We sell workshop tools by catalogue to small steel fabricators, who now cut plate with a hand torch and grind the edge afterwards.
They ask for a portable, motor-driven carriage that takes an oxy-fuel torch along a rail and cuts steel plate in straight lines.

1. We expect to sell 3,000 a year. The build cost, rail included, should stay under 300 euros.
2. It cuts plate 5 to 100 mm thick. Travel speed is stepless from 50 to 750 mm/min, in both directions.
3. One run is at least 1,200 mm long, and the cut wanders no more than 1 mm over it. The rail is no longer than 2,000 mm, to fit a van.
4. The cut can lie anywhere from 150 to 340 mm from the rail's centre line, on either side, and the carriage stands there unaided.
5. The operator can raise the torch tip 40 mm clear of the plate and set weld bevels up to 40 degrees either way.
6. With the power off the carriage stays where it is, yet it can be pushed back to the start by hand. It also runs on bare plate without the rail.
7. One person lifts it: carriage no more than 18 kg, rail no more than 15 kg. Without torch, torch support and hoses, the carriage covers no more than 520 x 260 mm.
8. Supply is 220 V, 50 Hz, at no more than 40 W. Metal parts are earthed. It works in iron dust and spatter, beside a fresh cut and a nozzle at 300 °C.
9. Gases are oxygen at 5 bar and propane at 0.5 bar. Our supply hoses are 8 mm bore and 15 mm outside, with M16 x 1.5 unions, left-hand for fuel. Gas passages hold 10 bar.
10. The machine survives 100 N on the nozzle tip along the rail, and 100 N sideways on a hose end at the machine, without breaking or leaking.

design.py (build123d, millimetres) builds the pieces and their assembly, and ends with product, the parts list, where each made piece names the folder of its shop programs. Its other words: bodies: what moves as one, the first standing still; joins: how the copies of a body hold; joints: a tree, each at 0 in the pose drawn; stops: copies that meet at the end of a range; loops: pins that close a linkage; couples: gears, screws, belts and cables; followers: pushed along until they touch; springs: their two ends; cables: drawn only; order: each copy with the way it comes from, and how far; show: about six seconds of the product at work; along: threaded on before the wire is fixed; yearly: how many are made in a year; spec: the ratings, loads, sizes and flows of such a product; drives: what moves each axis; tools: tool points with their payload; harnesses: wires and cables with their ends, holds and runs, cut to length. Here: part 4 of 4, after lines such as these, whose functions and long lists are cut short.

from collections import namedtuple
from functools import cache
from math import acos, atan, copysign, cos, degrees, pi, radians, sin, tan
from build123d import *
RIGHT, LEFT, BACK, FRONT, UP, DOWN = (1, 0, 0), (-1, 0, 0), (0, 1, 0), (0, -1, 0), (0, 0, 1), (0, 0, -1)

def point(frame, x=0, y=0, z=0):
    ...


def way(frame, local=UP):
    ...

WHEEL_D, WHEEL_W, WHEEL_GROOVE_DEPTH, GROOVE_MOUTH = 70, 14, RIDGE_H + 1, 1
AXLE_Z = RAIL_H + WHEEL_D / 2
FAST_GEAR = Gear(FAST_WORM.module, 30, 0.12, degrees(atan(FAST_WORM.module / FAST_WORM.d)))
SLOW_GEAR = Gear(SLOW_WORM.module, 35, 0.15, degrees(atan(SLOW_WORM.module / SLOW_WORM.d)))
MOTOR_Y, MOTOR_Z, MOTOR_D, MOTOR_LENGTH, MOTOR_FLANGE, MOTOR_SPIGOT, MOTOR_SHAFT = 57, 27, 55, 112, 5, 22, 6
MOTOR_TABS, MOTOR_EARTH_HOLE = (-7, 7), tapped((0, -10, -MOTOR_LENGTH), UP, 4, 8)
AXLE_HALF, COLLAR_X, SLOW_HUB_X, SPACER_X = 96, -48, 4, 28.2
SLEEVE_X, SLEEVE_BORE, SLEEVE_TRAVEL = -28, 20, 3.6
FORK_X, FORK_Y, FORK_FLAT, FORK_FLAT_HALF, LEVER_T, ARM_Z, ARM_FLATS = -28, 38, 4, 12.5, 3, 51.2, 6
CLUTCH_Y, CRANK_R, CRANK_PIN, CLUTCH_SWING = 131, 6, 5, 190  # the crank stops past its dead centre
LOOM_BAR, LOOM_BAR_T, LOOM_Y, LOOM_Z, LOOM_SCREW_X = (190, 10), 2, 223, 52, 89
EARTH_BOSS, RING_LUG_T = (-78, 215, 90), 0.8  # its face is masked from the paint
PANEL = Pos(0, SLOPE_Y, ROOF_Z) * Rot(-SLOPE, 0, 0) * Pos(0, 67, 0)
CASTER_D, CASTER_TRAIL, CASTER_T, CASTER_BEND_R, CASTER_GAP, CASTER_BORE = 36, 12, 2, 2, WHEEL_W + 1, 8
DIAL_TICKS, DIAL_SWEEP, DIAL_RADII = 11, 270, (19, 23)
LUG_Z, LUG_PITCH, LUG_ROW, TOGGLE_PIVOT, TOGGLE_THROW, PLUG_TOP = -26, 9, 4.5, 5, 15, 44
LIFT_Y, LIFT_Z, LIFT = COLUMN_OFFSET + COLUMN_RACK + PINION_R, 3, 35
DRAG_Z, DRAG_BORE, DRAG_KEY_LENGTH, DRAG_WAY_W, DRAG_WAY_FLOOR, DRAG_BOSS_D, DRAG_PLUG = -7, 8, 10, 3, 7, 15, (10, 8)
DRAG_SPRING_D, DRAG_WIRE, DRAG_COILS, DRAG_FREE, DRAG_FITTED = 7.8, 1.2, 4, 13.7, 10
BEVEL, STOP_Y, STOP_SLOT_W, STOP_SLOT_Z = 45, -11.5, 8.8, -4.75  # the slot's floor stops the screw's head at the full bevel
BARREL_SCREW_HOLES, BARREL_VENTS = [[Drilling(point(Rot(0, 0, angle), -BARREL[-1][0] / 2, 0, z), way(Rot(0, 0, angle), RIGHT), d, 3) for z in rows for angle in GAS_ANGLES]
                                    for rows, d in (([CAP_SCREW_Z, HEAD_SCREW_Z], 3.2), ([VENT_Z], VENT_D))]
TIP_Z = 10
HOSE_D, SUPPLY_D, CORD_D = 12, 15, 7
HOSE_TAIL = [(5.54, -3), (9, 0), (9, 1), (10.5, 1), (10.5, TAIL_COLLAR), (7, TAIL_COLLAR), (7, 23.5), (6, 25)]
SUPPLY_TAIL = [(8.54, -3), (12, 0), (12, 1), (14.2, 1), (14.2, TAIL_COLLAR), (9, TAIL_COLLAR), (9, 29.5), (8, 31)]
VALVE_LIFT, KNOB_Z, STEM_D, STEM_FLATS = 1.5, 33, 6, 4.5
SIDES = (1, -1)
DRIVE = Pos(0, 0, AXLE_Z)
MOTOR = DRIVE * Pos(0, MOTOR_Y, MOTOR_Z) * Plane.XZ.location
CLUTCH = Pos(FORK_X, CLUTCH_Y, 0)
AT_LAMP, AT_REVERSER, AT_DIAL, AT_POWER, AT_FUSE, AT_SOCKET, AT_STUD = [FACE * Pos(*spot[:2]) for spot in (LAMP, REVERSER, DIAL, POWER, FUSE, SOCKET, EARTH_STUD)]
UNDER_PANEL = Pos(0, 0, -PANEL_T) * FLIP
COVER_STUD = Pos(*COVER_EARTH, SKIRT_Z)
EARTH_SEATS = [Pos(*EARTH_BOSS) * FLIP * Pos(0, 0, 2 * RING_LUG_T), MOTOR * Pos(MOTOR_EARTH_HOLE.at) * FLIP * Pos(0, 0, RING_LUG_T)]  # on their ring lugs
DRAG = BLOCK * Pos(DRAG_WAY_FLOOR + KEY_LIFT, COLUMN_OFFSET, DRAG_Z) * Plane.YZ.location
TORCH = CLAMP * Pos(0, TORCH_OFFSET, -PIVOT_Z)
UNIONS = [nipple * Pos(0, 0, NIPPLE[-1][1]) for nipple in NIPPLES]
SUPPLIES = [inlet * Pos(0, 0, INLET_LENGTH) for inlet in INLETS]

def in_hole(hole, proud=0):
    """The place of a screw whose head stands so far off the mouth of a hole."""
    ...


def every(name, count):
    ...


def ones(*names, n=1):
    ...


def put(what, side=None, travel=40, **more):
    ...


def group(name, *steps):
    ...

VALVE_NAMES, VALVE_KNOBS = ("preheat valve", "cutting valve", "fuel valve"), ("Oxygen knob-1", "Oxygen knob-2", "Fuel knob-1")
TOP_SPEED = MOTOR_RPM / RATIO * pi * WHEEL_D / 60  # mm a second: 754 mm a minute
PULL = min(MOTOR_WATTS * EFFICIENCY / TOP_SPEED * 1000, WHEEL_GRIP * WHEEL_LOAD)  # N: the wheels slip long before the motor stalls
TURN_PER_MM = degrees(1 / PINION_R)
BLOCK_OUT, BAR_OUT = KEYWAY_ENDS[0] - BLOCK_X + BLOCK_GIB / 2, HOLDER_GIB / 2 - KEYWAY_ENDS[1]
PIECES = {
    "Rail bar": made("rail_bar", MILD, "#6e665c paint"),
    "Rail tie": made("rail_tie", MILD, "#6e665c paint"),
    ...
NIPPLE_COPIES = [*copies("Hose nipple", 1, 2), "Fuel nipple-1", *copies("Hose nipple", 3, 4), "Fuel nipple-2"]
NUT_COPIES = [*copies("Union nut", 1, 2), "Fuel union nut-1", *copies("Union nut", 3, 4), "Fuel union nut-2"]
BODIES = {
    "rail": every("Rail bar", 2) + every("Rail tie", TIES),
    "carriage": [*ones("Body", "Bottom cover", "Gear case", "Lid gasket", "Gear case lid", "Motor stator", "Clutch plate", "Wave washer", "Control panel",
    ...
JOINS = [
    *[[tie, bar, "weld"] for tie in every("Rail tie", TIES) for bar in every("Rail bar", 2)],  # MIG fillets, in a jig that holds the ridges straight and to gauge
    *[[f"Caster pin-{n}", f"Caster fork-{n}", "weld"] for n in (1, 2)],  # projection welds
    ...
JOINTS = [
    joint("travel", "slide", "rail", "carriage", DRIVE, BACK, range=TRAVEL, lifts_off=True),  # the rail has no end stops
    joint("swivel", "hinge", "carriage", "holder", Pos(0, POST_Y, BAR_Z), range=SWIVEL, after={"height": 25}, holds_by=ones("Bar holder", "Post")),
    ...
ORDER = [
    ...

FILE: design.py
    group("torch", put("Torch head-1"), put(every("Gas tube", 3), UP), put("Torch cap-1", UP), put(NIPPLE_COPIES[3:], UP),
          put("Torch barrel-1", DOWN, 100), *[put(f"Barrel screw-{n}", way(in_hole(hole)), 15) for n, hole in enumerate(BARREL_SCREW_HOLES, 1)],
          put("Nozzle core-1", DOWN), put("Nozzle-1", DOWN, 70), put("Nozzle nut-1", DOWN, 70)),
    put("@torch", UP, 110), put("Long pinch screw-1", RIGHT, 30),
    *[step for n, nut in enumerate(NUT_COPIES, 1) for step in (
        group(f"hose end {n}", put(f"Hose tail-{n}"), put(nut, UP), put(f"Hose ferrule-{n}", UP)), put(f"@hose end {n}", UP))],
    *[step for n, nut in ((1, "Oxygen nut-1"), (2, "Fuel nut-1")) for step in (
        group(f"supply end {n}", put(f"Supply tail-{n}"), put(nut, RIGHT, 50), put(f"Supply ferrule-{n}", RIGHT)), put(f"@supply end {n}", RIGHT))],
    put("Mains plug-1", way(PANEL)),
]


def lugs(copy, frame, places):
    """The solder lugs of a panel part, numbered from 1."""
    return {"on": copy, "by": "solder", "at": point(frame, z=LUG_Z), "out": way(frame, DOWN),
            "pins": {str(n): point(frame, x, y, LUG_Z) for n, (x, y) in enumerate(places, 1)}}


def barb(copy, frame, profile):
    return {"on": copy, "by": "fitting", "at": point(frame, z=profile[-1][1]), "out": way(frame)}


def lead(name, kind, d, start, end, length, places, **more):
    """A hose or cord from one end to the other."""
    return {"name": name, "ends": {"a": start, "b": end}, "runs": [["a", length, *places, "b"]], "cables": [{"kind": kind, "d": d, "from": "a", "to": "b", **more}]}


def trailing(y, d):
    """Where a hose goes on to its flashback arrestor and regulator, or the cord to the wall; the carriage drags it along."""
    return {"by": "open", "body": "carriage", "at": (TRAILING_X, y, d / 2), "out": LEFT}


TWO_LUGS = [(-LUG_ROW, 0), (LUG_ROW, 0)]
SUPPLY_HOSES = [  # name, colour, length, y of the open end, way
    ("Oxygen supply", "blue", 1130, 437, [(119, 15, 234), (203, -15, 198), (273, -55, 143), (306, -55, 86), (312, 5, 14), (249, 80, 8), (200, 173, 8),
        (202, 251, 8), (267, 362, 16), (320, 405, 23), (400, 432, 8)]),
    ("Fuel supply", "red", 1290, 409, [(135, 40, 235), (232, 0, 206), (281, -55, 159), (300, -85, 102), (299, -60, 43), (245, 31, 8), (163, 150, 8),
        (150, 260, 8), (185, 358, 8), (289, 401, 8)]),
]
CORD_LENGTH, CORD_Y, TRAILING_X = 700, 464, 530
CORD_WAY = [(-37, 260, 177), (-10, 270, 182), (22, 282, 158), (70, 296, 122), (122, 308, 80), (155, 320, 32),
            (200, 342, 18), (250, 400, 19), (310, 450, 4), (400, 462, 4)]

# Mains, 220 V 50 Hz, 0.4 A: cord, plug, fuse T1A in the live core, two-pole power switch (which is the stop), lamp, and the board's J1.
# Armature, 11 to 105 V mean in pulses, 0.4 A: from the thyristors at J2 through the reversing switch to insulated spades on the motor's tabs.
# The potentiometer hangs on J3, clockwise for faster. There is no brake or sensor: the worms hold the carriage.
# Earth runs from the socket to the panel's stud and the body's boss, and from there to the bottom cover and the motor's frame, which is screwed to a bare pad of the gear case.
# The loom is soldered to the panel on the bench, with a shrink sleeve over each lug, and tied to its bar once the panel is in.
HARNESSES = [
    {"name": "Control loom", "after": "Speed knob-1",
     "ends": {"socket": lugs("Mains socket-1", AT_SOCKET, [*TWO_LUGS, (0, -LUG_ROW)]),
              "fuse": lugs("Fuse holder-1", AT_FUSE, TWO_LUGS),
              "lamp": lugs("Pilot lamp-1", AT_LAMP, TWO_LUGS),
              "power": lugs("Power switch-1", AT_POWER, [(x, row * LUG_PITCH) for row in (0, 1) for x, _ in TWO_LUGS]),
              "reverser": lugs("Direction switch-1", AT_REVERSER, [(x, row * LUG_PITCH) for row in (-1, 0) for x, _ in TWO_LUGS]),
              "crossover": lugs("Direction switch-1", AT_REVERSER * Pos(0, LUG_PITCH), TWO_LUGS),
              "pot": lugs("Potentiometer-1", AT_DIAL, [(k * LUG_PITCH, 6) for k in (-1, 0, 1)]),
              "stud": {"on": "Earth stud-1", "by": "ring M4", "at": point(AT_STUD * UNDER_PANEL, z=4.1), "out": LEFT, "row": way(PANEL, DOWN)},
              "boss": {"on": "Earth screw-1", "by": "ring M4", "at": EARTH_BOSS, "out": BACK, "row": DOWN, "after": "@earth screw"},
              "cover": {"on": "Earth stud-2", "by": "ring M4", "at": point(COVER_STUD, z=4.1), "out": RIGHT, "row": UP, "after": "@cover"},
              "motor": {"on": "Motor stator-1", "by": "spade 4.8", "at": point(MOTOR, z=-MOTOR_LENGTH), "out": BACK, "after": "@earth screw",
                        "pins": {str(n): point(MOTOR, x, 0, -MOTOR_LENGTH) for n, x in enumerate(MOTOR_TABS, 1)}},
              **{ref: {"board": "Speed board-1", "ref": ref, "keyed": "housings of 3, 4 and 5 ways"} for ref in ("J1", "J2", "J3")}},
     "holds": {name: {"tie": "Loom bar-1", "at": (x, LOOM_Y, LOOM_Z + 5), "along": RIGHT, "after": "Loom screw-2"} for name, x in (("left", -30), ("right", 20))},
     "runs": [["left", 70, "right"],
              *[[end, length, "left"] for end, length in (("socket", 60), ("fuse", 70), ("power", 60), ("stud", 90), ("boss", 90), ("cover", 105))],
              *[[end, length, "right"] for end, length in (("lamp", 75), ("reverser", 60), ("crossover", 65), ("pot", 55), ("motor", 75))],
              *[{"via": via, "cover": "sleeve"} for via in (["J1", 150, "left"], ["J2", 130, "right"], ["J3", 130, "right"])]],
     "wires": [*[[net, a, b, f"0.5 mm2 {colour}", 0.4] for net, a, b, colour in (
         ("LINE", "socket.1", "fuse.1", "brown"), ("FUSED", "fuse.2", "power.1", "brown"), ("NEUTRAL", "socket.2", "power.2", "blue"),
         ("L", "power.3", "J1.1", "brown"), ("N", "power.4", "J1.3", "blue"), ("L", "power.3", "lamp.1", "brown"), ("N", "power.4", "lamp.2", "blue"),
         ("COM", "J2.1", "reverser.3", "red"), ("DC-", "J2.4", "reverser.4", "black"),
         ("M1", "reverser.1", "motor.1", "orange"), ("M1", "crossover.2", "reverser.1", "orange"),
         ("M2", "reverser.2", "motor.2", "grey"), ("M2", "crossover.1", "reverser.2", "grey"))],
         ["SLOW", "J3.1", "pot.1", "0.5 mm2 white"], ["WIPER", "J3.3", "pot.2", "0.5 mm2 violet"], ["FAST", "J3.5", "pot.3", "0.5 mm2 pink"],
         *[["PE", *ends, "0.75 mm2 green-yellow"] for ends in (("socket.3", "stud.1"), ("stud.1", "boss.1"), ("boss.1", "cover.1"))]]},
    {"name": "Motor earth", "after": "@motor earth screw",
     "ends": {"frame": {"on": "Motor earth screw-1", "by": "ring M4", "at": point(MOTOR, *MOTOR_EARTH_HOLE.at), "out": LEFT, "row": BACK},
              "boss": {"on": "Earth screw-1", "by": "ring M4", "at": point(EARTH_SEATS[0], z=-RING_LUG_T), "out": FRONT, "row": DOWN, "after": "@earth screw"}},
     "runs": [["frame", 110, "boss"]],
     "wires": [["PE", "frame.1", "boss.1", "0.75 mm2 green-yellow"]]},
    lead("Mains cord", "3x0.75 black rubber cable", CORD_D,  # M17 stands for the GX16 plug
         {"on": "Mains socket-1", "drawn": "Mains plug-1", "by": "M17 3", "at": point(AT_SOCKET, z=PLUG_TOP), "out": way(PANEL)}, trailing(CORD_Y, CORD_D),
         CORD_LENGTH, CORD_WAY, cores=[["LINE", "1", "1", "brown", 0.4], ["NEUTRAL", "2", "2", "blue", 0.4], ["PE", "3", "3", "green-yellow", 0]]),
    *[lead(name, f"{colour} rubber hose", SUPPLY_D, barb(f"Supply tail-{n + 1}", SUPPLIES[n], SUPPLY_TAIL), trailing(y, SUPPLY_D), length, places)
      for n, (name, colour, length, y, places) in enumerate(SUPPLY_HOSES)],
]

# The three torch hoses, of braided rubber 12 x 6, are cut and crimped like the supply hoses.
TORCH_HOSES = [
    {"holder": [(-11, 24, 380), (-11, 55, 399), (-25, 105, 398), (-73, 170, 363)],  # preheat oxygen, 600 long
     "block": [(-172, 205, 310), (-237, 180, 292)], "column": [(-233, 125, 290)], "torch": [(-213, 88, 258)]},
    {"holder": [(7, 8, 378), (1, -26, 402), (3, -60, 377), (21, -55, 324), (44, -18, 266), (58, 30, 212), (39, 85, 187)],  # cutting oxygen, 1100 long
     "carriage": [(-24, 104, 189), (-66, 110, 174), (-124, 120, 131), (-142, 135, 80)],
     "block": [(-170, 165, 58), (-193, 195, 88), (-222, 195, 203), (-248, 155, 272)], "column": [(-226, 104, 272)], "torch": [(-193, 80, 238)]},
    {"holder": [(6, 62, 370), (10, 88, 393), (0, 132, 394), (-33, 195, 360)],  # fuel gas, 600 long
     "block": [(-91, 245, 310), (-146, 250, 274), (-187, 200, 264)], "column": [(-191, 128, 258)], "torch": [(-196, 103, 233)]},
]
CABLES = [{"d": HOSE_D, "finish": "#4a4540 rubber",
           "through": [["holder", point(UNIONS[n], z=HOSE_TAIL[-1][1]), UP], *[[body, place] for body, places in hose.items() for place in places],
                       ["torch", point(UNIONS[n + 3], z=HOSE_TAIL[-1][1]), DOWN]]} for n, hose in enumerate(TORCH_HOSES)]

GASES = [("oxygen", 5, 0), ("oxygen", 5, 0), ("propane", 0.5, 1)]  # for each valve: gas, bar, inlet; the fluted nozzle is for propane
FLOWS = [
    *[{"of": gas, "bar": bar, "in": point(SUPPLIES[inlet], z=27), "out": point(union, z=21), "open": {name: 0}, "shut": {name: -360 * VALVE_LIFT}}
      for (gas, bar, inlet), name, union in zip(GASES, VALVE_NAMES, UNIONS)],
    *[{"of": gas, "bar": bar, "in": point(union, z=21), "out": point(TORCH, z=TIP_Z + 0.5)} for (gas, bar, _), union in zip(GASES, UNIONS[3:])],
]

product = {
    "name": "Rail-guided oxy-fuel cutting carriage",
    "yearly": 3000,
    "pieces": PIECES,
    "bodies": BODIES,
    "joins": JOINS,
    "joints": JOINTS,
    "stops": [
        {"joint": "cross feed", "at": BAR_OUT, "between": ones("Cross bar", "Holder gib")},
        {"joint": "block", "at": BLOCK_OUT, "between": ones("Block gib", "Cross bar")},
        *[{"joint": "height", "at": side * LIFT, "between": ["Rack column-1", "Wing screw-4"]} for side in SIDES],
        *[{"joint": "bevel", "at": side * BEVEL, "between": ones("Bevel stop screw", "Bevel eye")} for side in SIDES],
        *[{"joint": "clutch", "at": angle, "between": ones("Stop peg", "Clutch plate")} for angle in (0, CLUTCH_SWING)],
        *[{"joint": name, "at": -360 * VALVE_LIFT, "between": ones("Valve spindle", "Valve body", n=n)} for n, name in enumerate(VALVE_NAMES, 1)],
        *[{"joint": name, "at": 360 * VALVE_LIFT, "between": ones("Valve spindle", "Gland ring", n=n)} for n, name in enumerate(VALVE_NAMES, 1)],
    ],
    "loops": [{"between": ["fork", "clutch knob"], "type": "slot", "at": point(CLUTCH, -CRANK_R, 0, AXLE_Z + ARM_Z + LEVER_T / 2), "axis": UP, "along": BACK}],
    "couples": [
        {"follows": "axle", "drive": "travel", "friction": True, "ratio": -degrees(2 / WHEEL_D), "between": ones("Drive wheel", "Rail bar")},
        {"follows": "right caster", "drive": "travel", "friction": True, "ratio": -degrees(2 / CASTER_D), "between": ones("Caster wheel", "Rail bar")},
        {"follows": "left caster", "drive": "travel", "friction": True, "ratio": -degrees(2 / CASTER_D), "between": ["Guide caster wheel-1", "Rail bar-2"]},
        {"follows": "worm wheel", "drive": "axle", "ratio": 1, "between": ones("Axle worm wheel", "Clutch sleeve")},  # through the clutch's teeth
        {"follows": "worm shaft", "drive": "worm wheel", "ratio": -SLOW_GEAR.teeth, "between": ones("Worm shaft", "Axle worm wheel")},
        {"follows": "rotor", "drive": "worm shaft", "ratio": FAST_GEAR.teeth, "between": ones("Motor worm", "First worm wheel")},
        {"follows": "cross handwheel", "drive": "cross feed", "ratio": TURN_PER_MM, "between": ["Pinion-1", "Cross bar-1"]},
        {"follows": "block handwheel", "drive": "block", "ratio": -TURN_PER_MM, "between": ["Pinion-2", "Cross bar-1"]},
        {"follows": "height knob", "drive": "height", "ratio": -TURN_PER_MM, "between": ["Pinion-3", "Rack column-1"]},
    ],
    "followers": [{"joint": "sleeve", "between": ones("Clutch sleeve", "Clutch fork"), "toward": 1}],
    "springs": [{"copy": "Clutch spring-1", "from": ["axle", point(DRIVE, COLLAR_X)], "to": ["sleeve", point(DRIVE, SLEEVE_X)]},
                {"copy": "Drag spring-1", "from": ["block", point(DRAG, z=DRAG_KEY_LENGTH)], "to": ["block", point(DRAG, z=DRAG_KEY_LENGTH + DRAG_FITTED)]}],
    "drives": [{"joint": "travel", "by": ones("Motor stator", "Motor rotor"), "rated": round(PULL), "peak": round(PULL), "speed": round(TOP_SPEED, 1), "brake": False}],
    "tools": [{"on": "Nozzle-1", "at": point(TORCH, z=TIP_Z), "payload_kg": 0.9}],  # the bar carries 2.5 kg, of which torch and slides are 1.6
    "harnesses": HARNESSES,
    "cables": CABLES,
    "order": ORDER,
    "show": [
        {"move": {"height": 30, "cutting valve": -360 * VALVE_LIFT}, "seconds": 0.8},
        {"move": {"swivel": 30, "cross feed": -50, "block": -60}, "seconds": 1.2},
        {"move": {"swivel": 0, "cross feed": 30, "bevel": 30}, "seconds": 1.2},
        {"move": {"height": -12, "cutting valve": 0, "speed": -DIAL_SWEEP / 2}, "seconds": 0.8},
        {"light": True, "seconds": 0.3},
        {"move": {"travel": 60}, "seconds": 4.8, "steady": True},
    ],
    "spec": {"grams": 29000, "volts": 220, "watts": 40, "flows": FLOWS, "hot": {"Nozzle-1": 300},
             "loads": [{"in": "Distributor-1", "bar": 10}, {"on": "Nozzle-1", "newtons": 100, "way": BACK, "at": point(TORCH, z=TIP_Z)},
                       {"on": "Hose tail-2", "newtons": 100, "way": LEFT, "at": point(UNIONS[1], z=HOSE_TAIL[-1][1])}]},
}
